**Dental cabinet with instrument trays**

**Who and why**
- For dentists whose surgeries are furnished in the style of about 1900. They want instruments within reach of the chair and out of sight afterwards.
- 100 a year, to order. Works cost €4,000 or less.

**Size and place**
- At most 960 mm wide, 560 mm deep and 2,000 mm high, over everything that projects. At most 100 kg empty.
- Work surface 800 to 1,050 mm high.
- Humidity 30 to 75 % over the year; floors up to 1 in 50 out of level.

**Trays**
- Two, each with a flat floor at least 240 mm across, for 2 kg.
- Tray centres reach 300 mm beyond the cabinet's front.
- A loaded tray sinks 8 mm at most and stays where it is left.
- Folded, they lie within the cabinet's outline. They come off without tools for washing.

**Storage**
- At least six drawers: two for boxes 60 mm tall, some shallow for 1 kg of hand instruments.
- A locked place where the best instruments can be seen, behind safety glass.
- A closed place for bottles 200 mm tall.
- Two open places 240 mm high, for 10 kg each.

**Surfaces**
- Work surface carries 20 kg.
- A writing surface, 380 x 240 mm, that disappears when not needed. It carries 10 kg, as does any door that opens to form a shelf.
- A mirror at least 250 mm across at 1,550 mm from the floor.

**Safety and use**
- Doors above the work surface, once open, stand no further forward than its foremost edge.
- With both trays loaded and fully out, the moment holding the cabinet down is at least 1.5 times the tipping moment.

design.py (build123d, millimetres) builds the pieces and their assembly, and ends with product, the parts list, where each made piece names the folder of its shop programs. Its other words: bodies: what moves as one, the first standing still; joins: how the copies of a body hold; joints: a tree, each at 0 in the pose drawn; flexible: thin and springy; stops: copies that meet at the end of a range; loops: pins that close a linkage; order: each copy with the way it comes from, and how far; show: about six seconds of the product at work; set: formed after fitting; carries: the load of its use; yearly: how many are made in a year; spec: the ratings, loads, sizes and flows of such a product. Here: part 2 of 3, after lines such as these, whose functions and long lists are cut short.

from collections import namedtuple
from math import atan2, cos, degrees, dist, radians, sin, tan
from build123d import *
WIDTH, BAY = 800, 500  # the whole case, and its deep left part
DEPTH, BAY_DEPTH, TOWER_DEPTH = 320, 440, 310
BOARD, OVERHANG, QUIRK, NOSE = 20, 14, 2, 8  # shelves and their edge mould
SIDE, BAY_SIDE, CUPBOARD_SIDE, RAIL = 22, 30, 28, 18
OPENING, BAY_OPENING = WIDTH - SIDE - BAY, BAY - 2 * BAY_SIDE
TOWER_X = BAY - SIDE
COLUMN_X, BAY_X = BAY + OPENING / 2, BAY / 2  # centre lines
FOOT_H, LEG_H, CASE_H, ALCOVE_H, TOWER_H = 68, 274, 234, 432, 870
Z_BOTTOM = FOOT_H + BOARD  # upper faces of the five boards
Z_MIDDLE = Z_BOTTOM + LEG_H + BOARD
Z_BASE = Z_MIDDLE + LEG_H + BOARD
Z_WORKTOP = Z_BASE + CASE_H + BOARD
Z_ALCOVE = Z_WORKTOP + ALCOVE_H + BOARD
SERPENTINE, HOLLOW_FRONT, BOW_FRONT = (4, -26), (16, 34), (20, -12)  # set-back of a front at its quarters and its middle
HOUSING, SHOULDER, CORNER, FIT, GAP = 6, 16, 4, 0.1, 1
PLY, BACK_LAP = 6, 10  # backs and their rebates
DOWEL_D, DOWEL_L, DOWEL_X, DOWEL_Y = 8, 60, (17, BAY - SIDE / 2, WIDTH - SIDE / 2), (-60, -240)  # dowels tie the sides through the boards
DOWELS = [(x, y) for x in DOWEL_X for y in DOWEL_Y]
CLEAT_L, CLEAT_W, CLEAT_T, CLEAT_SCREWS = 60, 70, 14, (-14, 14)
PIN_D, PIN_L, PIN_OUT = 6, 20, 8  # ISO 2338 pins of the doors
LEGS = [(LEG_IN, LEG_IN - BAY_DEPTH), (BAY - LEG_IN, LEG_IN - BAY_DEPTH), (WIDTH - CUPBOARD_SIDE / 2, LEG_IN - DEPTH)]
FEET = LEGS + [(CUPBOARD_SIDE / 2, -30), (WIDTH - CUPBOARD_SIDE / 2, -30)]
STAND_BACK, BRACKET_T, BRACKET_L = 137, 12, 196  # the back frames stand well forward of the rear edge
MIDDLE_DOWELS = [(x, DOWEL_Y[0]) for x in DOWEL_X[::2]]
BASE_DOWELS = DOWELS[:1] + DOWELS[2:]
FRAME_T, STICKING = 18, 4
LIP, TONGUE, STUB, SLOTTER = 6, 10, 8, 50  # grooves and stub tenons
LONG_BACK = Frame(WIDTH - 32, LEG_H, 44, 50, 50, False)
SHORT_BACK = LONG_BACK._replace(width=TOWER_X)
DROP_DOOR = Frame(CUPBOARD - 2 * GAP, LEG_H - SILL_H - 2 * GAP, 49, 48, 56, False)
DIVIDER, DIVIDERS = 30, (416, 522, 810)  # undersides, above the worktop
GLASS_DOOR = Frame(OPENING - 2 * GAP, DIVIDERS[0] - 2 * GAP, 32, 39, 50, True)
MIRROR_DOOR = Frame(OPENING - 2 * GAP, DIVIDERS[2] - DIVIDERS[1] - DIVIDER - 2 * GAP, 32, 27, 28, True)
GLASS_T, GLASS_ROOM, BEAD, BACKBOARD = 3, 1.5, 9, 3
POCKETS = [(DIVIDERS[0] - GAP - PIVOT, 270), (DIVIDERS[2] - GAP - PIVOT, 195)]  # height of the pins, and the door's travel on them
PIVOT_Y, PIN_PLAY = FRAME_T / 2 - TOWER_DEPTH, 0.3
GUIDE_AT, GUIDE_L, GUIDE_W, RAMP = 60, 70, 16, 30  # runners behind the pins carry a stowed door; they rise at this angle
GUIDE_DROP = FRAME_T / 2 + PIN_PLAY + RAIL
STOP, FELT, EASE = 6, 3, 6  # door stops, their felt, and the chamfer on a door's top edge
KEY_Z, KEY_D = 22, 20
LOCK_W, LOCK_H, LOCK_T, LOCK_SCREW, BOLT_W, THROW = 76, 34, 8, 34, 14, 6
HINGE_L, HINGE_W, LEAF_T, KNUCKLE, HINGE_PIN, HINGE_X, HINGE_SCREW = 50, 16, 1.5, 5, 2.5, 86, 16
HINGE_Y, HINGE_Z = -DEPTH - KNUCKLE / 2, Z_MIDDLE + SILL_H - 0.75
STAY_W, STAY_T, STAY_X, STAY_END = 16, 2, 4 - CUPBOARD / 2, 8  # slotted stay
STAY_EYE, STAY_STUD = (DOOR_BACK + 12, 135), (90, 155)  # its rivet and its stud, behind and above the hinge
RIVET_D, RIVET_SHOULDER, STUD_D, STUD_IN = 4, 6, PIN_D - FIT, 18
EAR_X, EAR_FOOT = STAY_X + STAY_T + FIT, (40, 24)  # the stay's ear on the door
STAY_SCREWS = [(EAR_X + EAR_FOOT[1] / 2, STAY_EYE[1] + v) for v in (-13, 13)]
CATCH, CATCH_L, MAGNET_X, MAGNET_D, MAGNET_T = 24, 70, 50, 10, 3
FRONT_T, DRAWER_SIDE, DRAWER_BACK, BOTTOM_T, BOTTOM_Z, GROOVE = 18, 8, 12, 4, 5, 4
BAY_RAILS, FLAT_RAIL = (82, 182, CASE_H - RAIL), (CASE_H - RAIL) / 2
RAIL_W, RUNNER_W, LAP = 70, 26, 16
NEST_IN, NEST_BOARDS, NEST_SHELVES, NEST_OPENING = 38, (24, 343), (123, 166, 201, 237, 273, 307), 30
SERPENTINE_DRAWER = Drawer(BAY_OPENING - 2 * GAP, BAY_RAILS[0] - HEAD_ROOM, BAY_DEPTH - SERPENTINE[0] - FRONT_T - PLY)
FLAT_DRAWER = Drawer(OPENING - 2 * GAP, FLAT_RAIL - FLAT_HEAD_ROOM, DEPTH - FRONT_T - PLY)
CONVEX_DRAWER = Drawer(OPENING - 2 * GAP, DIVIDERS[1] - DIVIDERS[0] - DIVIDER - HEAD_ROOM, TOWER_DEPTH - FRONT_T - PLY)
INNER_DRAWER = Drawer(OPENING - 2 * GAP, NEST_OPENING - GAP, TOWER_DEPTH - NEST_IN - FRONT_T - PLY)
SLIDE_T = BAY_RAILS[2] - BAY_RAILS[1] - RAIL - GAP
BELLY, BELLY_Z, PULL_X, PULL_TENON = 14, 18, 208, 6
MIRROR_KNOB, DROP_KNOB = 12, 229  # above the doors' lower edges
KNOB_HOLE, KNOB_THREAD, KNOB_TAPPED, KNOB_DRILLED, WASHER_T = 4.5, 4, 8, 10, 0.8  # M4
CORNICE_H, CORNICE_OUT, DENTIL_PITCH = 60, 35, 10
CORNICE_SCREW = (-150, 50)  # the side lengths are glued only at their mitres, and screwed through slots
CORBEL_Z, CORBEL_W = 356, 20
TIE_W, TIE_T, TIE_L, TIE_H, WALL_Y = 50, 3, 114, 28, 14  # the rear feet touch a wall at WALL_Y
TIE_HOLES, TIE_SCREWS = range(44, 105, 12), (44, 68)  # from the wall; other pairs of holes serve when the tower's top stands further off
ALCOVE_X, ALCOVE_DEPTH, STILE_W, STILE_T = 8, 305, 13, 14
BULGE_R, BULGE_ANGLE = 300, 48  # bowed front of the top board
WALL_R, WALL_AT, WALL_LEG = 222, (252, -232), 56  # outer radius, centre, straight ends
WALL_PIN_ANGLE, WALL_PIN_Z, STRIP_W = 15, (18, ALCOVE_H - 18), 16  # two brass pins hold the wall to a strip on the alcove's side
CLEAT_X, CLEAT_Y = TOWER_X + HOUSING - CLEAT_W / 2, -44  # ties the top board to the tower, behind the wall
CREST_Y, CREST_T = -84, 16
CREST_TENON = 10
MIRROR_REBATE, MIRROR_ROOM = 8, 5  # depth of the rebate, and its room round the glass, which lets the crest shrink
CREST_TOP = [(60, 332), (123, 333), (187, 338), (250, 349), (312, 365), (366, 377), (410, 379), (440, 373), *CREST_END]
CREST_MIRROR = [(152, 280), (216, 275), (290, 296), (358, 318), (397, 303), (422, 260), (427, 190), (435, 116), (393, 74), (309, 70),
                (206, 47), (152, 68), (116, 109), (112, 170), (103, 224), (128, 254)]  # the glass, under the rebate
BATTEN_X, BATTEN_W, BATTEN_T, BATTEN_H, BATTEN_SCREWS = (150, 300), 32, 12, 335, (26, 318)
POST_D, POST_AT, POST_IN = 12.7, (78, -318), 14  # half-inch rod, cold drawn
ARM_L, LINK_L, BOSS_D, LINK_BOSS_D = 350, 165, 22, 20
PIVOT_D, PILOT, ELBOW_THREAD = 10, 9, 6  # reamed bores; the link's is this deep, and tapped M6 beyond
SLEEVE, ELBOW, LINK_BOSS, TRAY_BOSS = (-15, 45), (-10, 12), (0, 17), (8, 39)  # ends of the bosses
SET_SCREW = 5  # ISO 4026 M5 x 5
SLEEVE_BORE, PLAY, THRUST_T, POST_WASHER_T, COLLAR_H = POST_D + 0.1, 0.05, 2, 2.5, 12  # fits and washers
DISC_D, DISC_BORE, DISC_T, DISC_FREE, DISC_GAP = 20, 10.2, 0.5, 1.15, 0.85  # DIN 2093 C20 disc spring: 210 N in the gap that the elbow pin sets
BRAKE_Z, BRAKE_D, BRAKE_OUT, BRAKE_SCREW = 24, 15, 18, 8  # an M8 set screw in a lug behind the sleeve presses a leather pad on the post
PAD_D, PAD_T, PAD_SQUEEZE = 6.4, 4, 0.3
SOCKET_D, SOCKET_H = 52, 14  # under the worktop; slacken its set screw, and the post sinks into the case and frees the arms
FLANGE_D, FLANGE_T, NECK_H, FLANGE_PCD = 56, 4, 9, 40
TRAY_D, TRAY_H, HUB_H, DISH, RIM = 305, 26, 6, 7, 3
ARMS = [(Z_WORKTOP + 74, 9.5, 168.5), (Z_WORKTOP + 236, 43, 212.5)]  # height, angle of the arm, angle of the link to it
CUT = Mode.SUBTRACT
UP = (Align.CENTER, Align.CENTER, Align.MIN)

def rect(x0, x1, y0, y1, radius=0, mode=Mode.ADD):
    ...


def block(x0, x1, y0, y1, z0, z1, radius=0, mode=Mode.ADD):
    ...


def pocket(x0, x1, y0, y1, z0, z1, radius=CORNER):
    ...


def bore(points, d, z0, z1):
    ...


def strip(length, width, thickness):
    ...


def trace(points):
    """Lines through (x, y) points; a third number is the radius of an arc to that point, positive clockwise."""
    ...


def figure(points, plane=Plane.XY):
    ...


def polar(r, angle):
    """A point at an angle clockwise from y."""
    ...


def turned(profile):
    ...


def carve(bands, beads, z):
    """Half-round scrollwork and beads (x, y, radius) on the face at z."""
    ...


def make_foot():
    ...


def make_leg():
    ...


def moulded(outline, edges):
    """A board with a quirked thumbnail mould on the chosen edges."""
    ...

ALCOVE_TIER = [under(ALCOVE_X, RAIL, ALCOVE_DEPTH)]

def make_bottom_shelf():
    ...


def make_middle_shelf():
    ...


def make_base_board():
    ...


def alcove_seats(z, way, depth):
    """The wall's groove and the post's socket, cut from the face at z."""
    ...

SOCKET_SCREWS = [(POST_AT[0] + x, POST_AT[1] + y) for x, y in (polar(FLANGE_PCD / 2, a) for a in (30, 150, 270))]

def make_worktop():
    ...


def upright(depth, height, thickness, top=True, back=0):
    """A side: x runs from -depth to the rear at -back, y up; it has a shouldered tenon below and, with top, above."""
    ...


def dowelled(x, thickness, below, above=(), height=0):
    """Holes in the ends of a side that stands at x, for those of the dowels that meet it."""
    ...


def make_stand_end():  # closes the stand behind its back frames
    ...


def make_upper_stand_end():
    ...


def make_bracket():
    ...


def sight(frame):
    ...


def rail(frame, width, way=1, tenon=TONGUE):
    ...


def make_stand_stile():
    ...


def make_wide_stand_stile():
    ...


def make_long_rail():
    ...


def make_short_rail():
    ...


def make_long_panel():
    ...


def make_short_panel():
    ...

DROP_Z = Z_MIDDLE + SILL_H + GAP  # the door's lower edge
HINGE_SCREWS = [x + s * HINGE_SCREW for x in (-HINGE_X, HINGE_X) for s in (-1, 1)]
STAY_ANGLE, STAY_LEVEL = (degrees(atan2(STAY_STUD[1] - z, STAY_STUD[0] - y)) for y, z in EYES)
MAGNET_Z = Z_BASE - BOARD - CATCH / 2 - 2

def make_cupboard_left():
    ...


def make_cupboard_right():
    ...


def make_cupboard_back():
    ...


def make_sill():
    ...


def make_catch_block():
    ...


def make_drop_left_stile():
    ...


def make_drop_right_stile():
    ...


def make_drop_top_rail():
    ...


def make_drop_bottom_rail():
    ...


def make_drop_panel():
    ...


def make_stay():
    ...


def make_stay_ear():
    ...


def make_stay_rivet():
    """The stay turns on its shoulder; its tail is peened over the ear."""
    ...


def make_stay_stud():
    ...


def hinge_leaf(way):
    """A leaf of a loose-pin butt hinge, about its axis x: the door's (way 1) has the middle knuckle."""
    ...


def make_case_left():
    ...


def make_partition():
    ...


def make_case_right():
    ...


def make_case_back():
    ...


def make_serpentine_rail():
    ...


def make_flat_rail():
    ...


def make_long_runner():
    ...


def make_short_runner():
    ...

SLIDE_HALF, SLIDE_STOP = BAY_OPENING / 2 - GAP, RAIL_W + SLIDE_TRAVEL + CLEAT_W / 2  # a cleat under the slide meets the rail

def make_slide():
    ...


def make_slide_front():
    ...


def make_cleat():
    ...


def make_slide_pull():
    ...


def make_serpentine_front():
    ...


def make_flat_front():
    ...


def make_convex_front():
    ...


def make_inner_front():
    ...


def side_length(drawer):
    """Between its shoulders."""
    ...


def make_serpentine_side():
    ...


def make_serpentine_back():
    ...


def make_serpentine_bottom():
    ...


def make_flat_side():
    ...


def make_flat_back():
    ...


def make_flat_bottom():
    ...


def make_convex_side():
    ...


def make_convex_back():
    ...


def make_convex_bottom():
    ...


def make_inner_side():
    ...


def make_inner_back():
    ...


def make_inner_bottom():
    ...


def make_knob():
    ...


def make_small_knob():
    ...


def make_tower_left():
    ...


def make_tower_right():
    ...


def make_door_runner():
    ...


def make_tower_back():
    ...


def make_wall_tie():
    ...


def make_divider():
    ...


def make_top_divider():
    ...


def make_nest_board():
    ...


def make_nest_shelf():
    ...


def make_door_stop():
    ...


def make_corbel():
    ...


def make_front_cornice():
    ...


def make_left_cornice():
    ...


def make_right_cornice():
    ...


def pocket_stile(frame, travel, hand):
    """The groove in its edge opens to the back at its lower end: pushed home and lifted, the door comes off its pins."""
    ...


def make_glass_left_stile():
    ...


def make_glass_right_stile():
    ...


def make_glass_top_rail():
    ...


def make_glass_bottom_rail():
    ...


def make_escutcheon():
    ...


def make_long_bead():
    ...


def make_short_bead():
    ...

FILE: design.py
def make_mirror_left_stile():
    return pocket_stile(MIRROR_DOOR, POCKETS[1][1], -1)


def make_mirror_right_stile():
    return pocket_stile(MIRROR_DOOR, POCKETS[1][1], 1)


def make_mirror_top_rail():
    return rail(MIRROR_DOOR, MIRROR_DOOR.top)

def make_mirror_bottom_rail():
    with BuildPart() as piece:
        add(rail(MIRROR_DOOR, MIRROR_DOOR.bottom, -1))
        bore([(0, MIRROR_KNOB - MIRROR_DOOR.bottom)], KNOB_HOLE, 0, FRAME_T)
    return piece.part


def glass_size(frame, room=GLASS_ROOM):
    return [size + 2 * (TONGUE - room) for size in sight(frame)]


def make_mirror_backboard():
    return strip(*glass_size(MIRROR_DOOR, 2 * FIT), BACKBOARD)


def door_mirror():
    with BuildPart() as glass:
        Box(*glass_size(MIRROR_DOOR), GLASS_T, align=UP)
        with BuildSketch(Plane.XY.offset(GLASS_T)):
            Rectangle(*glass_size(MIRROR_DOOR, TONGUE + GLASS_ROOM))
        with BuildSketch(Plane.XY.offset(GLASS_T + 2)):
            Rectangle(*(size - 30 for size in sight(MIRROR_DOOR)))
        loft()
    return glass.part


def lock_case():
    with BuildPart() as case:
        block(-LOCK_W / 2, LOCK_W / 2, 0, LOCK_H, 0, LEAF_T)
        block(-BOLT_W, BOLT_W, 0, LOCK_H, 0, LOCK_T)
        pocket(-BOLT_W / 2 - FIT, BOLT_W / 2 + FIT, 0, 3 * THROW, 2.5 - FIT, 5.5 + FIT, 0)
        with Locations([Location((x, LOCK_H / 2, 0), (180, 0, 0)) for x in (-LOCK_SCREW, LOCK_SCREW)]):
            CounterSinkHole(1.35, 2.5, LEAF_T, 90)
    return case.part


# Alcove and crest

def make_alcove_side():
    with BuildPart() as side:
        upright(ALCOVE_DEPTH, ALCOVE_H, RAIL)
        dowelled(ALCOVE_X, RAIL, DOWELS)
    return side.part


def make_alcove_stile():
    return strip(STILE_W, STILE_T, ALCOVE_H)


def make_alcove_wall():
    r = WALL_R
    with BuildPart() as wall:
        with BuildSketch():
            Circle(r)
            Circle(r - PLY, mode=CUT)
            rect(-r, r, -r, 0, mode=CUT)
            for way in (-1, 1):
                rect(way * r, way * (r - PLY), -WALL_LEG, 0)
        extrude(amount=ALCOVE_H + 2 * HOUSING - 0.2)
    return wall.part


STRIP_AT = Vector(WALL_AT) + polar(WALL_R, WALL_PIN_ANGLE - 90)  # where it touches the wall
STRIP_PLAN = [(x, y) for y in (-STRIP_W / 2, STRIP_W / 2) for x in (ALCOVE_X + RAIL - STRIP_AT.X, y * tan(radians(WALL_PIN_ANGLE)))[::1 if y < 0 else -1]]


def make_wall_strip():
    with BuildPart() as piece:
        extrude(figure(STRIP_PLAN), ALCOVE_H, dir=(0, 0, 1))
    return piece.part


def alcove_outline():
    left, ear = ALCOVE_X - OVERHANG, -ALCOVE_DEPTH - OVERHANG
    with BuildSketch() as plan:
        with BuildLine():
            FilletPolyline((left, 0), (left, ear), (ALCOVE_X + 6, ear), radius=12)
            cove = JernArc((ALCOVE_X + 6, ear), (1, 0), 40, -BULGE_ANGLE)
            bulge = JernArc(cove @ 1, cove % 1, BULGE_R, 2 * BULGE_ANGLE)
            Polyline(bulge @ 1, ((bulge @ 1).X, 0), (left, 0))
        make_face()
    return plan.sketch


def make_alcove_top():
    with BuildPart() as board:
        moulded(alcove_outline(), lambda e: e.center().Y < -1 and e.center().X < TOWER_X)
        pocket(TOWER_X, WIDTH, -BAY_DEPTH, 1, 0, BOARD, 0)
        bore([(CLEAT_X, CLEAT_Y + y) for y in CLEAT_SCREWS], 2.8, 0, 12)
        x0, x1, y0, y1 = ALCOVE_TIER[0]
        pocket(x0 - FIT / 2, x1 + FIT / 2, y0, y1, 0, HOUSING)
        alcove_seats(0, 1, POST_IN)
        pocket(24, TOWER_X - 10, CREST_Y - CREST_T - FIT / 2, CREST_Y + FIT / 2, BOARD - CREST_TENON, BOARD)
    return board.part


def mirror_outline(size=1):
    """The crest mirror's outline, scaled about its middle."""
    middle = Vector(270, 180)
    with BuildSketch() as glass:
        with BuildLine():
            Spline([middle + (Vector(p) - middle) * size for p in CREST_MIRROR], periodic=True)
        make_face()
    return glass.sketch


CREST_BANDS = [[(86, 282), (90, 293), (80, 302), (63, 298), (52, 279), (50, 252), (55, 212), (53, 170), (42, 151), (29, 144)],
               [(60, 147), (46, 134), (23, 124), (1, 103), (-8, 78), (-3, 53), (8, 42), (19, 45)],
               [(118, 240), (106, 229), (102, 207), (112, 169), (120, 134), (116, 111), (100, 103)],
               [(155, 288), (150, 268), (143, 250), (125, 252)],
               [(110, 89), (124, 93), (135, 82), (137, 71)],
               [(399, 297), (401, 280), (418, 273)],
               [(424, 256), (415, 233), (419, 195), (431, 151), (435, 118), (428, 98)],
               [(378, 62), (389, 77), (400, 88), (414, 89)],
               [(155, 288), (168, 277), (190, 272), (224, 272), (271, 288), (319, 308), (358, 316), (389, 308)],
               [(153, 70), (172, 58), (208, 49), (258, 57), (315, 74), (350, 77), (378, 62)]]
CREST_BEADS = [(84, 282, 7), (29, 144, 7), (60, 147, 6.5), (18, 47, 7.5), (46, 118, 5), (27, 110, 6), (13, 96, 6.5), (118, 240, 6), (100, 103, 7),
               (155, 288, 7), (125, 252, 6), (138, 276, 6), (110, 89, 6), (137, 71, 7), (153, 70, 6), (399, 297, 6), (389, 308, 6), (418, 273, 6),
               (424, 256, 6), (428, 98, 6), (378, 62, 7), (414, 89, 6), (394, 62, 5)]


def make_crest():
    with BuildPart() as crest:
        with BuildSketch():
            with BuildLine():
                Spline(CREST_TOP)
                Polyline(CREST_TOP[-1], (TOWER_X, 0), (TOWER_X - 18, 0), (TOWER_X - 18, -CREST_TENON), (32, -CREST_TENON), (32, 0), (9, 0))
                Spline((9, 0), (5, 28), (-9, 52), (-14, 80), (-5, 107), (19, 133))
                trace([(19, 133), (20, 154, 13), (38, 155, 13)])
                Spline((38, 155), (48, 174), (49, 213), (44, 255), (46, 283), (56, 304), (72, 312))
                Line((72, 312), CREST_TOP[0])
            make_face()
            for x in (32, TOWER_X - 18):
                fillet(vertices().sort_by_distance((x, 0))[0], CORNER)
            with BuildLine():
                Spline((157, 273), (185, 267), (225, 267), (273, 283), (321, 303), (358, 311), (381, 304))
                Spline((381, 304), (385, 287), (398, 270), (413, 263))
                Spline((413, 263), (409, 236), (413, 194), (425, 150), (429, 120), (420, 103))
                Spline((420, 103), (397, 94), (380, 79))
                Spline((380, 79), (353, 84), (314, 79), (257, 62), (208, 54), (173, 63), (158, 82))
                Spline((158, 82), (142, 86), (135, 97), (122, 106))
                Spline((122, 106), (126, 135), (118, 172), (108, 209), (114, 228), (127, 234))
                Spline((127, 234), (149, 245), (157, 273))
            make_face(mode=CUT)
        extrude(amount=CREST_T)
        carve(CREST_BANDS, CREST_BEADS, CREST_T)
        extrude(offset(mirror_outline(), MIRROR_ROOM, mode=Mode.PRIVATE), MIRROR_REBATE, dir=(0, 0, 1), mode=CUT)
        bore([(x, y) for x in BATTEN_X for y in BATTEN_SCREWS], 2.8, 0, 13)
    return crest.part


CAP_TIERS = [(24, 6), (16, 13), (8, 20)]  # height under the top edge, projection


def make_crest_cap():
    with BuildPart() as cap:
        for drop, out in CAP_TIERS:
            lower = [(CREST_TOP[0][0] + 0.6 * drop, CREST_TOP[0][1] - drop), *((x, y - drop) for x, y in CREST_TOP[1:])]
            with BuildPart() as tier:
                with BuildSketch():
                    with BuildLine():
                        Spline(CREST_TOP)
                        Spline(lower)
                        Line(lower[0], CREST_TOP[0])
                        Line(lower[-1], CREST_TOP[-1])
                    make_face()
                extrude(amount=out, dir=(0, 0, 1))
                fillet(tier.edges().group_by(Axis.Z)[-1].filter_by(GeomType.BSPLINE).sort_by(Axis.Y)[0], 4)
    return cap.part


def crest_mirror():
    with BuildPart() as glass:
        extrude(mirror_outline(), 2.5, dir=(0, 0, 1))
        loft([Pos(0, 0, 2.5) * mirror_outline(), Pos(0, 0, 4) * mirror_outline(0.84)])
    return glass.part


def make_crest_backboard():
    with BuildPart() as board:
        extrude(mirror_outline(), MIRROR_REBATE - 4, dir=(0, 0, 1))
    return board.part


def make_batten():
    with BuildPart() as batten:
        block(-BATTEN_W / 2, BATTEN_W / 2, 0, BATTEN_H, 0, BATTEN_T)
        bore([(0, BATTEN_SCREWS[0])], 4.5, 0, BATTEN_T)
        pocket(-2.25, 2.25, BATTEN_SCREWS[1] - 6, BATTEN_SCREWS[1] + 6, 0, BATTEN_T)  # lets the crest shrink
    return batten.part


# Swing arms

POST_L = SOCKET_H + BOARD + ALCOVE_H + POST_IN - 0.5
POST_SOCKET = [(SLEEVE_BORE / 2, 0), (BOSS_D / 2 + 1, 0), (BOSS_D / 2 + 1, SOCKET_H - FLANGE_T), (SOCKET_D / 2, SOCKET_H - FLANGE_T), (SOCKET_D / 2, SOCKET_H),
               (SLEEVE_BORE / 2, SOCKET_H)]


def make_post():
    with BuildPart() as post:
        Cylinder(POST_D / 2, POST_L, align=UP)
        chamfer(post.edges().filter_by(GeomType.CIRCLE), 1)
    return post.part


def set_screw_hole(z, way=1):
    with Locations(Location((0, 0, z), (0, way * 90, 0))):
        Cylinder(SET_SCREW / 2, BOSS_D / 2 + 2, align=UP, mode=CUT)

def make_post_socket():
    with BuildPart() as socket:
        turned(POST_SOCKET)
        set_screw_hole((SOCKET_H - FLANGE_T) / 2)
        with Locations(Location((0, 0, SOCKET_H - FLANGE_T), (180, 0, 0))):
            with PolarLocations(FLANGE_PCD / 2, 3, 60):
                CounterSinkHole(1.7, 3.1, FLANGE_T, 90)
    return socket.part


def make_collar():
    with BuildPart() as collar:
        Cylinder(BOSS_D / 2 + 1, COLLAR_H, align=UP)
        bore([(0, 0)], SLEEVE_BORE, 0, COLLAR_H)
        chamfer(collar.edges().filter_by(GeomType.CIRCLE).group_by(SortBy.RADIUS)[-1].sort_by(Axis.Z)[-1], 0.5)
        set_screw_hole(COLLAR_H / 2)
    return collar.part


def casting(sections, bosses):
    """An oval bar through sections (x, z, width, height) between bosses (x, diameter, z0, z1)."""
    with BuildPart() as piece:
        for x, z, width, height in sections:
            with BuildSketch(Plane((x, 0, z), (0, 0, 1), (1, 0, 0))):
                Ellipse(height / 2, width / 2)
        loft(ruled=True)
        for x, d, z0, z1 in bosses:
            with Locations((x, 0, z0)):
                Cylinder(d / 2, z1 - z0, align=UP)
    return piece.part


ARM_BAR = [(4, 0, 15, 29), (17, 0, 14, 24), (34, 0, 13, 21), (ARM_L - 20, 0, 11, 17), (ARM_L - 4, 0, 13, 19)]
ARM_BOSSES = [(0, BOSS_D, *SLEEVE), (ARM_L, BOSS_D, *ELBOW)]
LINK_BAR = [(4, 9, 12, 14), (18, 9.5, 10, 12), (LINK_L - 18, 14.5, 9, 11), (LINK_L - 4, 15, 11, 13)]
LINK_BOSSES = [(0, LINK_BOSS_D, *LINK_BOSS), (LINK_L, LINK_BOSS_D, *TRAY_BOSS)]


AT_BRAKE = Location((0, 0, BRAKE_Z), (-90, 0, 0))


def arm_casting():
    with BuildPart() as arm:
        add(casting(ARM_BAR, ARM_BOSSES))
        with Locations(AT_BRAKE):
            Cone(BRAKE_D / 2 + 1, BRAKE_D / 2, BRAKE_OUT, align=UP)
    return arm.part


def make_arm():
    with BuildPart() as arm:
        add(arm_casting())
        bore([(0, 0)], SLEEVE_BORE, *SLEEVE)
        bore([(ARM_L, 0)], PIVOT_D, *ELBOW)
        with Locations(AT_BRAKE):
            Cylinder(BRAKE_SCREW / 2, BRAKE_OUT, align=UP, mode=CUT)
    return arm.part


def make_brake_pad():
    return rod(PAD_D, PAD_T)


def make_link():
    with BuildPart() as link:
        add(casting(LINK_BAR, LINK_BOSSES))
        drill = PIVOT_D / 2 - 0.15
        revolve(figure([(0, 0), (PIVOT_D / 2, 0), (PIVOT_D / 2, PILOT), (drill, PILOT), (drill, PILOT + 0.5), (0, PILOT + 0.5 + 0.6 * drill)], Plane.XZ), Axis.Z, mode=CUT)
        bore([(0, 0)], ELBOW_THREAD, *LINK_BOSS)
        set_screw_hole(PILOT / 2, -1)
        bore([(LINK_L, 0)], PIVOT_D, *TRAY_BOSS)
    return link.part

# The elbow pin is screwed into the link by its knurled head until the disc spring gives the friction wanted; a set screw then locks it
JOURNAL = ELBOW[1] - ELBOW[0] + THRUST_T + DISC_GAP
SHAFT_R, SPIGOT_L = (PIVOT_D - PLAY) / 2, TRAY_BOSS[1] - TRAY_BOSS[0] - 3
HEAD_R, HEAD_H, PIN_SHOULDER, PIN_RELIEF = 10, 4, PILOT - 1, 2
ELBOW_PIN = [(0, -JOURNAL - HEAD_H), (HEAD_R, -JOURNAL - HEAD_H), (HEAD_R, -JOURNAL), (SHAFT_R, -JOURNAL), (SHAFT_R, PIN_SHOULDER), (ELBOW_THREAD / 2, PIN_SHOULDER),
             (ELBOW_THREAD / 2, LINK_BOSS[1] - 0.7), (ELBOW_THREAD / 2 - 0.7, LINK_BOSS[1]), (0, LINK_BOSS[1])]
TRAY_FLANGE = [(0, -SPIGOT_L), (SHAFT_R - 1, -SPIGOT_L), (SHAFT_R, 1 - SPIGOT_L), (SHAFT_R, 0), (7, 0), (7, NECK_H), (FLANGE_D / 2, NECK_H),
               (FLANGE_D / 2, NECK_H + FLANGE_T), (0, NECK_H + FLANGE_T)]


def make_elbow_pin():
    with BuildPart() as pin:
        turned(ELBOW_PIN)
        add(Pos(0, 0, PIN_SHOULDER) * rod(PIVOT_D, PIN_RELIEF, ELBOW_THREAD - 1.4), mode=CUT)
    return pin.part


def make_tray_flange():
    with BuildPart() as flange:
        turned(TRAY_FLANGE)
        with Locations(Location((0, 0, NECK_H), (180, 0, 0))):
            with PolarLocations(FLANGE_PCD / 2, 3):
                CounterSinkHole(1.7, 3.1, FLANGE_T, 90)
    return flange.part


TRAY_R = TRAY_D / 2
TRAY = [(0, 0), (45, 0), (45, HUB_H), (TRAY_R - 16, HUB_H), (TRAY_R - 0.5, TRAY_H - RIM - 1.7, -32), (TRAY_R, TRAY_H - RIM, -RIM), (TRAY_R - RIM, TRAY_H, -RIM),
        (TRAY_R - 6, TRAY_H), (TRAY_R - 16, TRAY_H - DISH, 14), (0, TRAY_H - DISH)]


def make_tray():
    with BuildPart() as tray:
        turned(TRAY)
        with PolarLocations(FLANGE_PCD / 2, 3):
            Cylinder(1.05, 13.5, align=UP, mode=CUT)
    return tray.part


# Bought parts, to their catalogue sizes

def wood_screw(d, length):
    with BuildPart() as screw:
        turned([(0, 0), (d, 0), (d / 2, -d / 2), (d / 2, 1.2 * d - length), (0.1, -length), (0, -length)])
        pocket(-d, d, -0.1 * d, 0.1 * d, -0.25 * d, 0, 0)
    return screw.part


def knob_screw():
    with BuildPart() as screw:
        turned([(0, 3.1), (2.4, 3.1), (4, 1.3, 2.4), (4, 0), (2, 0), (2, -25), (0, -25)])
    return screw.part


def rod(d, length, hole=0):
    with BuildPart() as piece:
        Cylinder(d / 2, length, align=UP)
        if hole:
            Hole(hole / 2)
    return piece.part


def cup_washer():
    with BuildPart() as washer:
        turned([(2.2, 0), (6, 0), (4, 2.5, -2.6), (2.2, 0.7)])
    return washer.part


def set_screw(d):
    with BuildPart() as screw:
        turned([(0, 0), (d / 2, 0), (d / 2, 0.6 - d), (d / 2 - 0.6, -d), (0, -d)])
    return screw.part


def disc_spring():
    with BuildPart() as spring:
        turned([(DISC_BORE / 2, 0), (DISC_D / 2, DISC_FREE - DISC_T), (DISC_D / 2, DISC_FREE), (DISC_BORE / 2, DISC_T)])
    return spring.part


def wall_pin():
    with BuildPart() as nail:
        turned([(0, 1.6), (2.8, 0, 3.3), (0.8, 0), (0.8, -14), (0, -16)])
    return nail.part


def brad():
    with BuildPart() as nail:
        turned([(0, 0), (0.9, 0), (0.9, -1), (0.6, -1), (0.6, -23), (0, -25)])
    return nail.part


# Places. FACING stands a board up with its face to the front, SIDEWAYS with its face to the right.

FACING, SIDEWAYS, OVER, ROUND = Rot(90, 0, 0), Plane.YZ.location, Rot(180, 0, 0), Rot(0, 0, 180)


def frame_at(frame, x, y, z):
    """The middle of a frame's opening, on its back, for a frame whose face is at y and whose lower edge is at z."""
    return Pos(x, y + FRAME_T, z + frame.bottom + sight(frame)[1] / 2) * FACING


def member(frame, u, v):
    """The sight edge on the left (-1, 0), right (1, 0), top (0, 1) or bottom (0, -1)."""
    return Pos(u * sight(frame)[0] / 2, v * sight(frame)[1] / 2)


def sides_of(drawer, at):
    return [at * Pos(0, side_length(drawer) / 2) * turn * Pos(-drawer.width / 2, 0) * SIDEWAYS for turn in (Rot(0, 0, 0), ROUND)]


def back_of(drawer, at):
    return at * Pos(0, drawer.length - DRAWER_BACK) * ROUND * FACING


def bottom_of(drawer, at):
    return at * Pos(0, (drawer.length - DRAWER_BACK) / 2, BOTTOM_Z)


def behind(drawer):
    return -PLY - drawer.length


LOWER_BACK = frame_at(LONG_BACK, LONG_BACK.width / 2, -STAND_BACK - FRAME_T, Z_BOTTOM)
UPPER_BACK = frame_at(SHORT_BACK, SHORT_BACK.width / 2, -STAND_BACK - FRAME_T, Z_MIDDLE)
AT_DROP = frame_at(DROP_DOOR, COLUMN_X, -DEPTH, DROP_Z)
AT_GLASS = frame_at(GLASS_DOOR, COLUMN_X, -TOWER_DEPTH, Z_WORKTOP + GAP)
AT_MIRROR = frame_at(MIRROR_DOOR, COLUMN_X, -TOWER_DEPTH, Z_WORKTOP + DIVIDERS[1] + DIVIDER + GAP)
AT_LOCK = AT_GLASS * member(GLASS_DOOR, 0, -1) * Pos(0, -GLASS_DOOR.bottom)
AT_HINGES = [Pos(COLUMN_X + x, HINGE_Y, HINGE_Z) for x in (-HINGE_X, HINGE_X)]
AT_EAR = Pos(COLUMN_X + EAR_X, HINGE_Y + STAY_EYE[0], HINGE_Z + STAY_EYE[1]) * SIDEWAYS
AT_STUD = Pos(TOWER_X + CUPBOARD_SIDE - STUD_IN, HINGE_Y + STAY_STUD[0], HINGE_Z + STAY_STUD[1]) * SIDEWAYS
AT_SERPENTINE = [Pos(BAY_X, behind(SERPENTINE_DRAWER), Z_BASE + z) for z in (0, BAY_RAILS[0] + RAIL)]
AT_FLAT = [Pos(COLUMN_X, behind(FLAT_DRAWER), Z_BASE + z) for z in (0, FLAT_RAIL + RAIL)]
AT_CONVEX = Pos(COLUMN_X, behind(CONVEX_DRAWER), Z_WORKTOP + DIVIDERS[0] + DIVIDER)
AT_INNER = [Pos(COLUMN_X, behind(INNER_DRAWER), Z_WORKTOP + NEST_SHELVES[k] + PLY) for k in (2, 3, 5)]
AT_SLIDE = Pos(BAY_X, -BAY_DEPTH, Z_BASE + BAY_RAILS[1] + RAIL)
AT_CLEATS = [AT_SLIDE * Pos(0, SLIDE_STOP, -CLEAT_T), Pos(CLEAT_X, CLEAT_Y, Z_ALCOVE - BOARD - CLEAT_T) * Rot(0, 0, 90)]
AT_SOCKET = Pos(*POST_AT, Z_WORKTOP - BOARD - SOCKET_H)
AT_CREST = Pos(0, CREST_Y, Z_ALCOVE) * FACING
Z_CORNICE = Z_WORKTOP + TOWER_H - CORNICE_H
AT_TIE = Pos(COLUMN_X, WALL_Y, Z_WORKTOP + DIVIDERS[2] + DIVIDER)
AT_ARMS = [Pos(*POST_AT, z) * Rot(0, 0, swing) for z, swing, _ in ARMS]
AT_LINKS = [at * Pos(ARM_L, 0, ELBOW[1] + THRUST_T) * Rot(0, 0, arm[2]) for at, arm in zip(AT_ARMS, ARMS)]
AT_FLANGES = [at * Pos(LINK_L, 0, TRAY_BOSS[1]) for at in AT_LINKS]
AT_COLLARS = [Pos(*POST_AT, z + SLEEVE[0] - POST_WASHER_T - COLLAR_H) for z, _, _ in ARMS]
AT_KNOBS = [  # on the face of each front
    *(at * FACING * Pos(0, SERPENTINE_DRAWER.height / 2, FRONT_T + SERPENTINE[0] - SERPENTINE[1]) for at in AT_SERPENTINE),
    *(at * FACING * Pos(0, FLAT_DRAWER.height / 2, FRONT_T) for at in AT_FLAT),
    AT_CONVEX * FACING * Pos(0, BELLY_Z, FRONT_T + BELLY),
    *(at * FACING * Pos(0, INNER_DRAWER.height / 2 + 1, FRONT_T) for at in AT_INNER),
    AT_MIRROR * member(MIRROR_DOOR, 0, -1) * Pos(0, MIRROR_KNOB - MIRROR_DOOR.bottom, FRAME_T),
    Pos(COLUMN_X, -DEPTH, DROP_Z + DROP_KNOB) * FACING]
ACROSS = [Rot(0, 90, 0), Rot(0, -90, 0)]  # z to the right, z to the left
AT_CORNICE_SCREWS = [Pos(COLUMN_X, CORNICE_SCREW[0], Z_CORNICE + CORNICE_SCREW[1]) * turn * Pos(0, 0, -OPENING / 2) for turn in ACROSS]

if __name__ == "__main__":
    foot, leg, stand_end, bracket, stand_stile = make_foot(), make_leg(), make_stand_end(), make_bracket(), make_stand_stile()
    long_rail, short_rail, serpentine_rail, long_runner, short_runner = make_long_rail(), make_short_rail(), make_serpentine_rail(), make_long_runner(), make_short_runner()
    serpentine_front, serpentine_side, serpentine_back, serpentine_bottom = make_serpentine_front(), make_serpentine_side(), make_serpentine_back(), make_serpentine_bottom()
    flat_front, flat_side, flat_back, flat_bottom, convex_side = make_flat_front(), make_flat_side(), make_flat_back(), make_flat_bottom(), make_convex_side()
    inner_front, inner_side, inner_back, inner_bottom = make_inner_front(), make_inner_side(), make_inner_back(), make_inner_bottom()
    large_knob, small_knob, pull, divider, nest_board, nest_shelf = make_knob(), make_small_knob(), make_slide_pull(), make_divider(), make_nest_board(), make_nest_shelf()
    door_stop, corbel, long_bead, short_bead, alcove_stile, batten = make_door_stop(), make_corbel(), make_long_bead(), make_short_bead(), make_alcove_stile(), make_batten()
    collar, arm, link, elbow_pin, flange, tray = make_collar(), make_arm(), make_link(), make_elbow_pin(), make_tray_flange(), make_tray()
    small_screw, screw, long_screw, pin, nail = wood_screw(2.5, 12), wood_screw(3, 16), wood_screw(4, 25), rod(PIN_D, PIN_L), brad()
    cleat, door_runner, pad, grub, dowel = make_cleat(), make_door_runner(), make_brake_pad(), set_screw(SET_SCREW), rod(DOWEL_D - FIT, DOWEL_L)
    pane_w, pane_h = sight(GLASS_DOOR)
    assembly = Compound(children=[
        *[Pos(x, y) * foot for x, y in FEET],  # Foot
        Pos(0, 0, Z_BOTTOM - BOARD) * make_bottom_shelf(),  # Bottom shelf-1
        Pos(0, 0, Z_MIDDLE - BOARD) * make_middle_shelf(),  # Middle shelf-1
        Pos(0, 0, Z_BASE - BOARD) * make_base_board(),  # Base board-1
        Pos(0, 0, Z_WORKTOP - BOARD) * make_worktop(),  # Worktop-1
        *[Pos(x, y, z) * leg for z, legs in ((Z_BOTTOM, LEGS), (Z_MIDDLE, LEGS[:2])) for x, y in legs],  # Leg
        *[Pos(x, 0, Z_BOTTOM) * SIDEWAYS * stand_end for x in (0, WIDTH - CUPBOARD_SIDE)],  # Stand end
        Pos(0, 0, Z_MIDDLE) * SIDEWAYS * make_upper_stand_end(),  # Upper stand end-1
        *[Pos(x, y, z - (BOARD + DOWEL_L) / 2) * dowel for z, tier in ((Z_MIDDLE, MIDDLE_DOWELS), (Z_BASE, BASE_DOWELS), (Z_WORKTOP, DOWELS)) for x, y in tier],  # Dowel
        *[Pos(0, -STAND_BACK - FRAME_T, z) * SIDEWAYS * bracket for z in (Z_BOTTOM, Z_MIDDLE)],  # Bracket
        LOWER_BACK * member(LONG_BACK, -1, 0) * ROUND * stand_stile,  # Stand stile-1
        *[UPPER_BACK * turn * member(SHORT_BACK, 1, 0) * stand_stile for turn in (ROUND, Pos())],  # Stand stile
        LOWER_BACK * member(LONG_BACK, 1, 0) * make_wide_stand_stile(),  # Wide stand stile-1
        *[LOWER_BACK * turn * member(LONG_BACK, 0, 1) * long_rail for turn in (Pos(), ROUND)],  # Long rail
        *[UPPER_BACK * turn * member(SHORT_BACK, 0, 1) * short_rail for turn in (Pos(), ROUND)],  # Short rail
        LOWER_BACK * Pos(0, -2, LIP + FIT) * make_long_panel(),  # Long panel-1
        UPPER_BACK * Pos(0, -2, LIP + FIT) * make_short_panel(),  # Short panel-1
        Pos(TOWER_X, 0, Z_MIDDLE) * SIDEWAYS * make_cupboard_left(),  # Cupboard left-1
        Pos(WIDTH - CUPBOARD_SIDE, 0, Z_MIDDLE) * SIDEWAYS * make_cupboard_right(),  # Cupboard right-1
        Pos(COLUMN_X, 0, Z_MIDDLE + LEG_H / 2) * FACING * make_cupboard_back(),  # Cupboard back-1
        Pos(COLUMN_X, -DEPTH, Z_MIDDLE) * make_sill(),  # Sill-1
        Pos(COLUMN_X + MAGNET_X, FRAME_T + RAIL - DEPTH, Z_BASE - BOARD - CATCH / 2) * FACING * make_catch_block(),  # Catch block-1
        AT_DROP * member(DROP_DOOR, -1, 0) * make_drop_left_stile(),  # Drop left stile-1
        AT_DROP * member(DROP_DOOR, 1, 0) * make_drop_right_stile(),  # Drop right stile-1
        AT_DROP * member(DROP_DOOR, 0, 1) * make_drop_top_rail(),  # Drop top rail-1
        AT_DROP * member(DROP_DOOR, 0, -1) * make_drop_bottom_rail(),  # Drop bottom rail-1
        AT_DROP * Pos(0, -2, LIP + FIT) * make_drop_panel(),  # Drop panel-1
        AT_EAR * make_stay_ear(),  # Stay ear-1
        AT_EAR * make_stay_rivet(),  # Stay rivet-1
        AT_EAR * Pos(0, 0, STAY_X - EAR_X) * Rot(0, 0, STAY_ANGLE) * make_stay(),  # Stay-1
        AT_STUD * make_stay_stud(),  # Stay stud-1
        *[at * hinge_leaf(-1) for at in AT_HINGES],  # Sill leaf

        *[at * hinge_leaf(1) for at in AT_HINGES],  # Door leaf
        *[at * Pos(-HINGE_L / 2, 0) * ACROSS[0] * rod(HINGE_PIN, HINGE_L) for at in AT_HINGES],  # Hinge pin
        *[Pos(COLUMN_X + x, FRAME_T / 2 - DEPTH, HINGE_Z) * turn * Pos(0, 0, -0.25) * small_screw for turn in (Pos(), OVER) for x in HINGE_SCREWS],  # Hinge screw
        *[Pos(COLUMN_X + MAGNET_X, FRAME_T - DEPTH + y, MAGNET_Z) * FACING * rod(MAGNET_D, MAGNET_T) for y in (MAGNET_T, 0)],  # Magnet
        *[Pos(COLUMN_X + x, FRAME_T + STAY_T - DEPTH, HINGE_Z + z) * FACING * OVER * screw for x, z in STAY_SCREWS],  # Stay screw
        Pos(0, 0, Z_BASE) * SIDEWAYS * make_case_left(),  # Case left-1
        Pos(BAY - BAY_SIDE, 0, Z_BASE) * SIDEWAYS * make_partition(),  # Partition-1
        Pos(WIDTH - SIDE, 0, Z_BASE) * SIDEWAYS * make_case_right(),  # Case right-1
        Pos((BAY_SIDE + WIDTH - SIDE) / 2, 0, Z_BASE + CASE_H / 2) * FACING * make_case_back(),  # Case back-1
        *[Pos(BAY_X, -BAY_DEPTH, Z_BASE + z) * serpentine_rail for z in BAY_RAILS],  # Serpentine rail
        Pos(COLUMN_X, -DEPTH, Z_BASE + FLAT_RAIL) * make_flat_rail(),  # Flat rail-1
        *[Pos(BAY_X + way * ((BAY_OPENING - RUNNER_W) / 2 + HOUSING), -BAY_DEPTH, Z_BASE + z) * long_runner for z in BAY_RAILS for way in (-1, 1)],  # Long runner
        *[Pos(COLUMN_X + way * ((OPENING - RUNNER_W) / 2 + HOUSING), -DEPTH, Z_BASE + FLAT_RAIL) * short_runner for way in (-1, 1)],  # Short runner
        AT_SLIDE * make_slide(),  # Slide-1
        AT_SLIDE * make_slide_front(),  # Slide front-1
        *[at * cleat for at in AT_CLEATS],  # Cleat
        *[at * Pos(x, 0) * OVER * long_screw for at in AT_CLEATS for x in CLEAT_SCREWS],  # Cleat screw
        *[AT_SLIDE * Pos(x, 0, SLIDE_T / 2) * FACING * pull for x in (-PULL_X, PULL_X)],  # Slide pull
        *[at * FACING * serpentine_front for at in AT_SERPENTINE],  # Serpentine front
        *[place * serpentine_side for at in AT_SERPENTINE for place in sides_of(SERPENTINE_DRAWER, at)],  # Serpentine side
        *[back_of(SERPENTINE_DRAWER, at) * serpentine_back for at in AT_SERPENTINE],  # Serpentine back
        *[bottom_of(SERPENTINE_DRAWER, at) * serpentine_bottom for at in AT_SERPENTINE],  # Serpentine bottom
        *[at * FACING * flat_front for at in AT_FLAT],  # Flat front
        *[place * flat_side for at in AT_FLAT for place in sides_of(FLAT_DRAWER, at)],  # Flat side
        *[back_of(FLAT_DRAWER, at) * flat_back for at in AT_FLAT],  # Flat back
        *[bottom_of(FLAT_DRAWER, at) * flat_bottom for at in AT_FLAT],  # Flat bottom

        AT_CONVEX * FACING * make_convex_front(),  # Convex front-1
        *[place * convex_side for place in sides_of(CONVEX_DRAWER, AT_CONVEX)],  # Convex side
        back_of(CONVEX_DRAWER, AT_CONVEX) * make_convex_back(),  # Convex back-1
        bottom_of(CONVEX_DRAWER, AT_CONVEX) * make_convex_bottom(),  # Convex bottom-1
        *[at * FACING * inner_front for at in AT_INNER],  # Inner front
        *[place * inner_side for at in AT_INNER for place in sides_of(INNER_DRAWER, at)],  # Inner side
        *[back_of(INNER_DRAWER, at) * inner_back for at in AT_INNER],  # Inner back
        *[bottom_of(INNER_DRAWER, at) * inner_bottom for at in AT_INNER],  # Inner bottom
        *[at * large_knob for at in AT_KNOBS[:5] + AT_KNOBS[8:]],  # Knob
        *[at * small_knob for at in AT_KNOBS[5:8]],  # Small knob
        *[at * Pos(0, 0, -FRONT_T - WASHER_T) * rod(9, WASHER_T, 4.3) for at in AT_KNOBS],  # Knob washer
        *[at * Pos(0, 0, -FRONT_T - WASHER_T) * OVER * knob_screw() for at in AT_KNOBS],  # Knob screw
        Pos(TOWER_X, 0, Z_WORKTOP) * SIDEWAYS * make_tower_left(),  # Tower left-1
        Pos(WIDTH - SIDE, 0, Z_WORKTOP) * SIDEWAYS * make_tower_right(),  # Tower right-1
        Pos(COLUMN_X, 0, Z_WORKTOP + TOWER_H / 2) * FACING * make_tower_back(),  # Tower back-1
        *[Pos(COLUMN_X, -TOWER_DEPTH, Z_WORKTOP + z) * divider for z in DIVIDERS[:2]],  # Divider
        Pos(COLUMN_X, -TOWER_DEPTH, Z_WORKTOP + DIVIDERS[2]) * make_top_divider(),  # Top divider-1
        *[Pos(COLUMN_X, NEST_IN - TOWER_DEPTH, Z_WORKTOP + z) * nest_board for z in NEST_BOARDS],  # Nest board
        *[Pos(COLUMN_X, NEST_IN - TOWER_DEPTH, Z_WORKTOP + z) * nest_shelf for z in NEST_SHELVES],  # Nest shelf
        *[Pos(COLUMN_X, FRAME_T + FELT + STOP - TOWER_DEPTH, Z_WORKTOP + z) * door_stop for z in (0, DIVIDERS[1] + DIVIDER)],  # Door stop
        *[Pos(COLUMN_X, FRAME_T + FELT / 2 - TOWER_DEPTH, Z_WORKTOP + z) * strip(OPENING - 2 * GAP, FELT, STOP) for z in (0, DIVIDERS[1] + DIVIDER)],  # Door felt
        *[Pos(x + (SIDE - CORBEL_W) / 2, -TOWER_DEPTH, Z_WORKTOP + CORBEL_Z) * SIDEWAYS * corbel for x in (TOWER_X, WIDTH - SIDE)],  # Corbel
        Pos(COLUMN_X, -TOWER_DEPTH, Z_CORNICE) * FACING * make_front_cornice(),  # Front cornice-1
        Pos(TOWER_X, -TOWER_DEPTH / 2, Z_CORNICE) * ROUND * SIDEWAYS * make_left_cornice(),  # Left cornice-1
        Pos(WIDTH, -TOWER_DEPTH / 2, Z_CORNICE) * SIDEWAYS * make_right_cornice(),  # Right cornice-1
        *[at * cup_washer() for at in AT_CORNICE_SCREWS],  # Cornice washer
        *[at * Pos(0, 0, 2.5) * wood_screw(4, 40) for at in AT_CORNICE_SCREWS],  # Cornice screw
        AT_TIE * make_wall_tie(),  # Wall tie-1
        *[AT_TIE * Pos(0, -d, TIE_T) * cup_washer() for d in TIE_SCREWS],  # Tie washer
        *[AT_TIE * Pos(0, -d, TIE_T + 2.5) * long_screw for d in TIE_SCREWS],  # Tie screw
        *[Pos(COLUMN_X, PIVOT_Y, Z_WORKTOP + z) * turn * Pos(0, 0, OPENING / 2 - PIN_OUT) * pin for turn in ACROSS[::-1] for z, _ in POCKETS],  # Door pin
        *[Pos(COLUMN_X + way * ((OPENING - GUIDE_W) / 2 + HOUSING), PIVOT_Y + GUIDE_AT, Z_WORKTOP + z - GUIDE_DROP) * door_runner for way in (-1, 1) for z, _ in POCKETS],  # Door runner
        AT_GLASS * member(GLASS_DOOR, -1, 0) * make_glass_left_stile(),  # Glass left stile-1
        AT_GLASS * member(GLASS_DOOR, 1, 0) * make_glass_right_stile(),  # Glass right stile-1
        AT_GLASS * member(GLASS_DOOR, 0, 1) * make_glass_top_rail(),  # Glass top rail-1
        AT_GLASS * member(GLASS_DOOR, 0, -1) * make_glass_bottom_rail(),  # Glass bottom rail-1
        AT_GLASS * Pos(0, 0, BEAD) * strip(*glass_size(GLASS_DOOR), GLASS_T),  # Pane-1
        *[AT_GLASS * Pos(way * (pane_w + TONGUE) / 2, 0) * Rot(0, 0, 90) * long_bead for way in (-1, 1)],  # Long bead
        *[AT_GLASS * Pos(0, way * (pane_h + TONGUE) / 2) * short_bead for way in (-1, 1)],  # Short bead
        *[AT_GLASS * Pos(0, v * pane_h / 3, BEAD / 2) * turn * Pos(0, 0, -pane_w / 2) * nail for turn in ACROSS for v in (-1, 1)],  # Brad
        *[AT_GLASS * Pos(u * pane_w / 3, 0, BEAD / 2) * Rot(a, 0, 0) * Pos(0, 0, -pane_h / 2) * nail for a in (90, -90) for u in (-1, 1)],  # Brad
        AT_LOCK * lock_case(),  # Lock-1
        AT_LOCK * Pos(0, THROW * 1.5, 2.5) * strip(BOLT_W, 3 * THROW, 3),  # Lock bolt-1
        *[AT_LOCK * Pos(x, LOCK_H / 2) * OVER * small_screw for x in (-LOCK_SCREW, LOCK_SCREW)],  # Lock screw
        AT_LOCK * Pos(0, KEY_Z, FRAME_T) * make_escutcheon(),  # Escutcheon-1
        AT_MIRROR * member(MIRROR_DOOR, -1, 0) * make_mirror_left_stile(),  # Mirror left stile-1
        AT_MIRROR * member(MIRROR_DOOR, 1, 0) * make_mirror_right_stile(),  # Mirror right stile-1
        AT_MIRROR * member(MIRROR_DOOR, 0, 1) * make_mirror_top_rail(),  # Mirror top rail-1
        AT_MIRROR * member(MIRROR_DOOR, 0, -1) * make_mirror_bottom_rail(),  # Mirror bottom rail-1
        AT_MIRROR * Pos(0, 0, BEAD) * door_mirror(),  # Door mirror-1
        AT_MIRROR * Pos(0, 0, BEAD - BACKBOARD) * make_mirror_backboard(),  # Mirror backboard-1
        *[AT_MIRROR * Pos(u * 60, 0, BEAD - BACKBOARD - 0.9) * Rot(a, 0, 0) * Pos(0, 0, -sight(MIRROR_DOOR)[1] / 2) * nail for a in (90, -90) for u in (-1, 1)],  # Brad
        Pos(ALCOVE_X, 0, Z_WORKTOP) * SIDEWAYS * make_alcove_side(),  # Alcove side-1
        *[Pos(x, WALL_AT[1] - WALL_LEG - STILE_T / 2, Z_WORKTOP) * alcove_stile for x in (ALCOVE_X + RAIL + STILE_W / 2, TOWER_X - STILE_W / 2)],  # Alcove stile
        Pos(*WALL_AT, Z_WORKTOP - HOUSING) * make_alcove_wall(),  # Alcove wall-1
        Pos(STRIP_AT.X, STRIP_AT.Y, Z_WORKTOP) * make_wall_strip(),  # Wall strip-1
        *[Pos(*WALL_AT, Z_WORKTOP + z) * Rot(0, 0, -WALL_PIN_ANGLE) * Pos(PLY - WALL_R, 0) * ACROSS[0] * wall_pin() for z in WALL_PIN_Z],  # Wall pin
        Pos(0, 0, Z_ALCOVE - BOARD) * make_alcove_top(),  # Alcove top-1
        AT_CREST * make_crest(),  # Crest-1
        AT_CREST * Pos(0, 0, CREST_T) * make_crest_cap(),  # Crest cap-1
        AT_CREST * Pos(0, 0, MIRROR_REBATE - 4) * crest_mirror(),  # Crest mirror-1
        AT_CREST * make_crest_backboard(),  # Crest backboard-1
        *[AT_CREST * Pos(x, 0, -BATTEN_T) * batten for x in BATTEN_X],  # Batten
        *[AT_CREST * Pos(x, y, -BATTEN_T) * OVER * cup_washer() for x in BATTEN_X for y in BATTEN_SCREWS],  # Batten washer
        *[AT_CREST * Pos(x, y, -BATTEN_T - 2.5) * OVER * long_screw for x in BATTEN_X for y in BATTEN_SCREWS],  # Batten screw
        AT_SOCKET * make_post(),  # Post-1
        AT_SOCKET * make_post_socket(),  # Post socket-1
        *[Pos(x, y, Z_WORKTOP - BOARD - FLANGE_T) * OVER * screw for x, y in SOCKET_SCREWS],  # Socket screw
        *[at * collar for at in AT_COLLARS],  # Collar
        *[at * Pos(POST_D / 2, 0, COLLAR_H / 2) * ACROSS[0] * Pos(0, 0, SET_SCREW) * grub for at in AT_COLLARS],  # Set screw
        *[at * Pos(-SHAFT_R - SET_SCREW, 0, PILOT / 2) * ACROSS[1] * grub for at in AT_LINKS],  # Set screw
        AT_SOCKET * Pos(POST_D / 2 + SET_SCREW, 0, (SOCKET_H - FLANGE_T) / 2) * ACROSS[0] * grub,  # Set screw-5
        *[at * Pos(0, 0, COLLAR_H) * rod(24, POST_WASHER_T, 13) for at in AT_COLLARS],  # Post washer
        *[at * arm for at in AT_ARMS],  # Arm
        *[at * AT_BRAKE * Pos(0, 0, POST_D / 2 - PAD_SQUEEZE) * pad for at in AT_ARMS],  # Brake pad
        *[at * AT_BRAKE * Pos(0, 0, POST_D / 2 - PAD_SQUEEZE + PAD_T + BRAKE_SCREW) * set_screw(BRAKE_SCREW) for at in AT_ARMS],  # Brake screw
        *[at * link for at in AT_LINKS],  # Link
        *[at * elbow_pin for at in AT_LINKS],  # Elbow pin
        *[at * Pos(0, 0, -THRUST_T) * rod(20, THRUST_T, 10.5) for at in AT_LINKS],  # Thrust washer
        *[at * Pos(0, 0, -JOURNAL) * disc_spring() for at in AT_LINKS],  # Disc spring
        *[at * flange for at in AT_FLANGES],  # Tray flange
        *[at * Pos(0, 0, NECK_H + FLANGE_T) * tray for at in AT_FLANGES],  # Tray
        *[at * Rot(0, 0, a) * Pos(FLANGE_PCD / 2, 0, NECK_H) * OVER * screw for at in AT_FLANGES for a in (0, 120, 240)],  # Tray screw
    ])


# The product

def n(name, *numbers):
    return [f"{name}-{k}" for k in numbers or (1,)]


def upto(name, last, first=1):
    return n(name, *range(first, last + 1))


def made(names, material, finish):
    return {name: {"folder": name.lower().replace(" ", "_"), "material": material, "finish": finish} for name in names.split(", ")}


def glued(these, those):
    return [[a, b, "glue"] for a in these for b in those]


ABOVE, BELOW, LEFT, RIGHT, FRONT, REAR = [0, 0, 1], [0, 0, -1], [-1, 0, 0], [1, 0, 0], [0, -1, 0], [0, 1, 0]


def put(copies, way=None, travel=40):
    return {"put": copies, "from": way, "travel": travel} if way else {"put": copies}


def group(name, *steps):
    return {"group": name, "steps": list(steps)}


def frame_steps(left, right, rails, panel=None):
    return [put(left), put(rails, RIGHT), *([put(panel, RIGHT, 800)] if panel else []), put(right, RIGHT)]

def knob_steps(knob, k):
    return [put([knob], FRONT), put(n("Knob washer", k), REAR), put(n("Knob screw", k), REAR, 60)]


def knob_set(knob, k):
    return [knob, f"Knob washer-{k}", f"Knob screw-{k}"]


def door(name):
    return n(f"{name} left stile"), n(f"{name} right stile"), n(f"{name} top rail") + n(f"{name} bottom rail")


BACKS = {"lower back": (n("Stand stile"), n("Wide stand stile"), n("Long rail", 1, 2), n("Long panel")),
         "upper back": (n("Stand stile", 2), n("Stand stile", 3), n("Short rail", 1, 2), n("Short panel"))}
bodies = {
    "cabinet": [],
    "slide": n("Slide") + n("Slide front") + n("Slide pull", 1, 2) + n("Cleat") + n("Cleat screw", 1, 2),
    "drop door": sum(door("Drop"), []) + n("Drop panel") + n("Stay ear") + n("Stay rivet") + n("Stay screw", 1, 2) + n("Door leaf", 1, 2)
    + upto("Hinge screw", 8, 5) + n("Magnet", 2) + knob_set("Knob-7", 10),
    "stay": n("Stay"),
    "glass door": sum(door("Glass"), []) + n("Pane") + n("Long bead", 1, 2) + n("Short bead", 1, 2) + upto("Brad", 8) + n("Lock")
    + n("Lock screw", 1, 2) + n("Escutcheon"),
    "bolt": n("Lock bolt"),
    "mirror door": sum(door("Mirror"), []) + n("Door mirror") + n("Mirror backboard") + upto("Brad", 12, 9) + knob_set("Knob-6", 9)}
LOWER, UPPER = n("Leg", 1, 2, 3) + n("Stand end", 1, 2) + n("Long rail", 1, 2), n("Leg", 4, 5) + n("Upper stand end") + n("Short rail", 1, 2)
CUPBOARD_SIDES, CASE_SIDES = n("Cupboard left") + n("Cupboard right"), n("Case left") + n("Partition") + n("Case right")
TOWER_SIDES, CORNICES = n("Tower left") + n("Tower right"), n("Left cornice") + n("Right cornice")
TIES = [("Stand end-1", "Upper stand end-1"), ("Stand end-2", "Cupboard right-1"), ("Upper stand end-1", "Case left-1"),
        *(pair for pair in zip(CUPBOARD_SIDES + CASE_SIDES, CASE_SIDES[1:] + n("Alcove side") + TOWER_SIDES) for _ in DOWEL_Y)]  # what each dowel joins
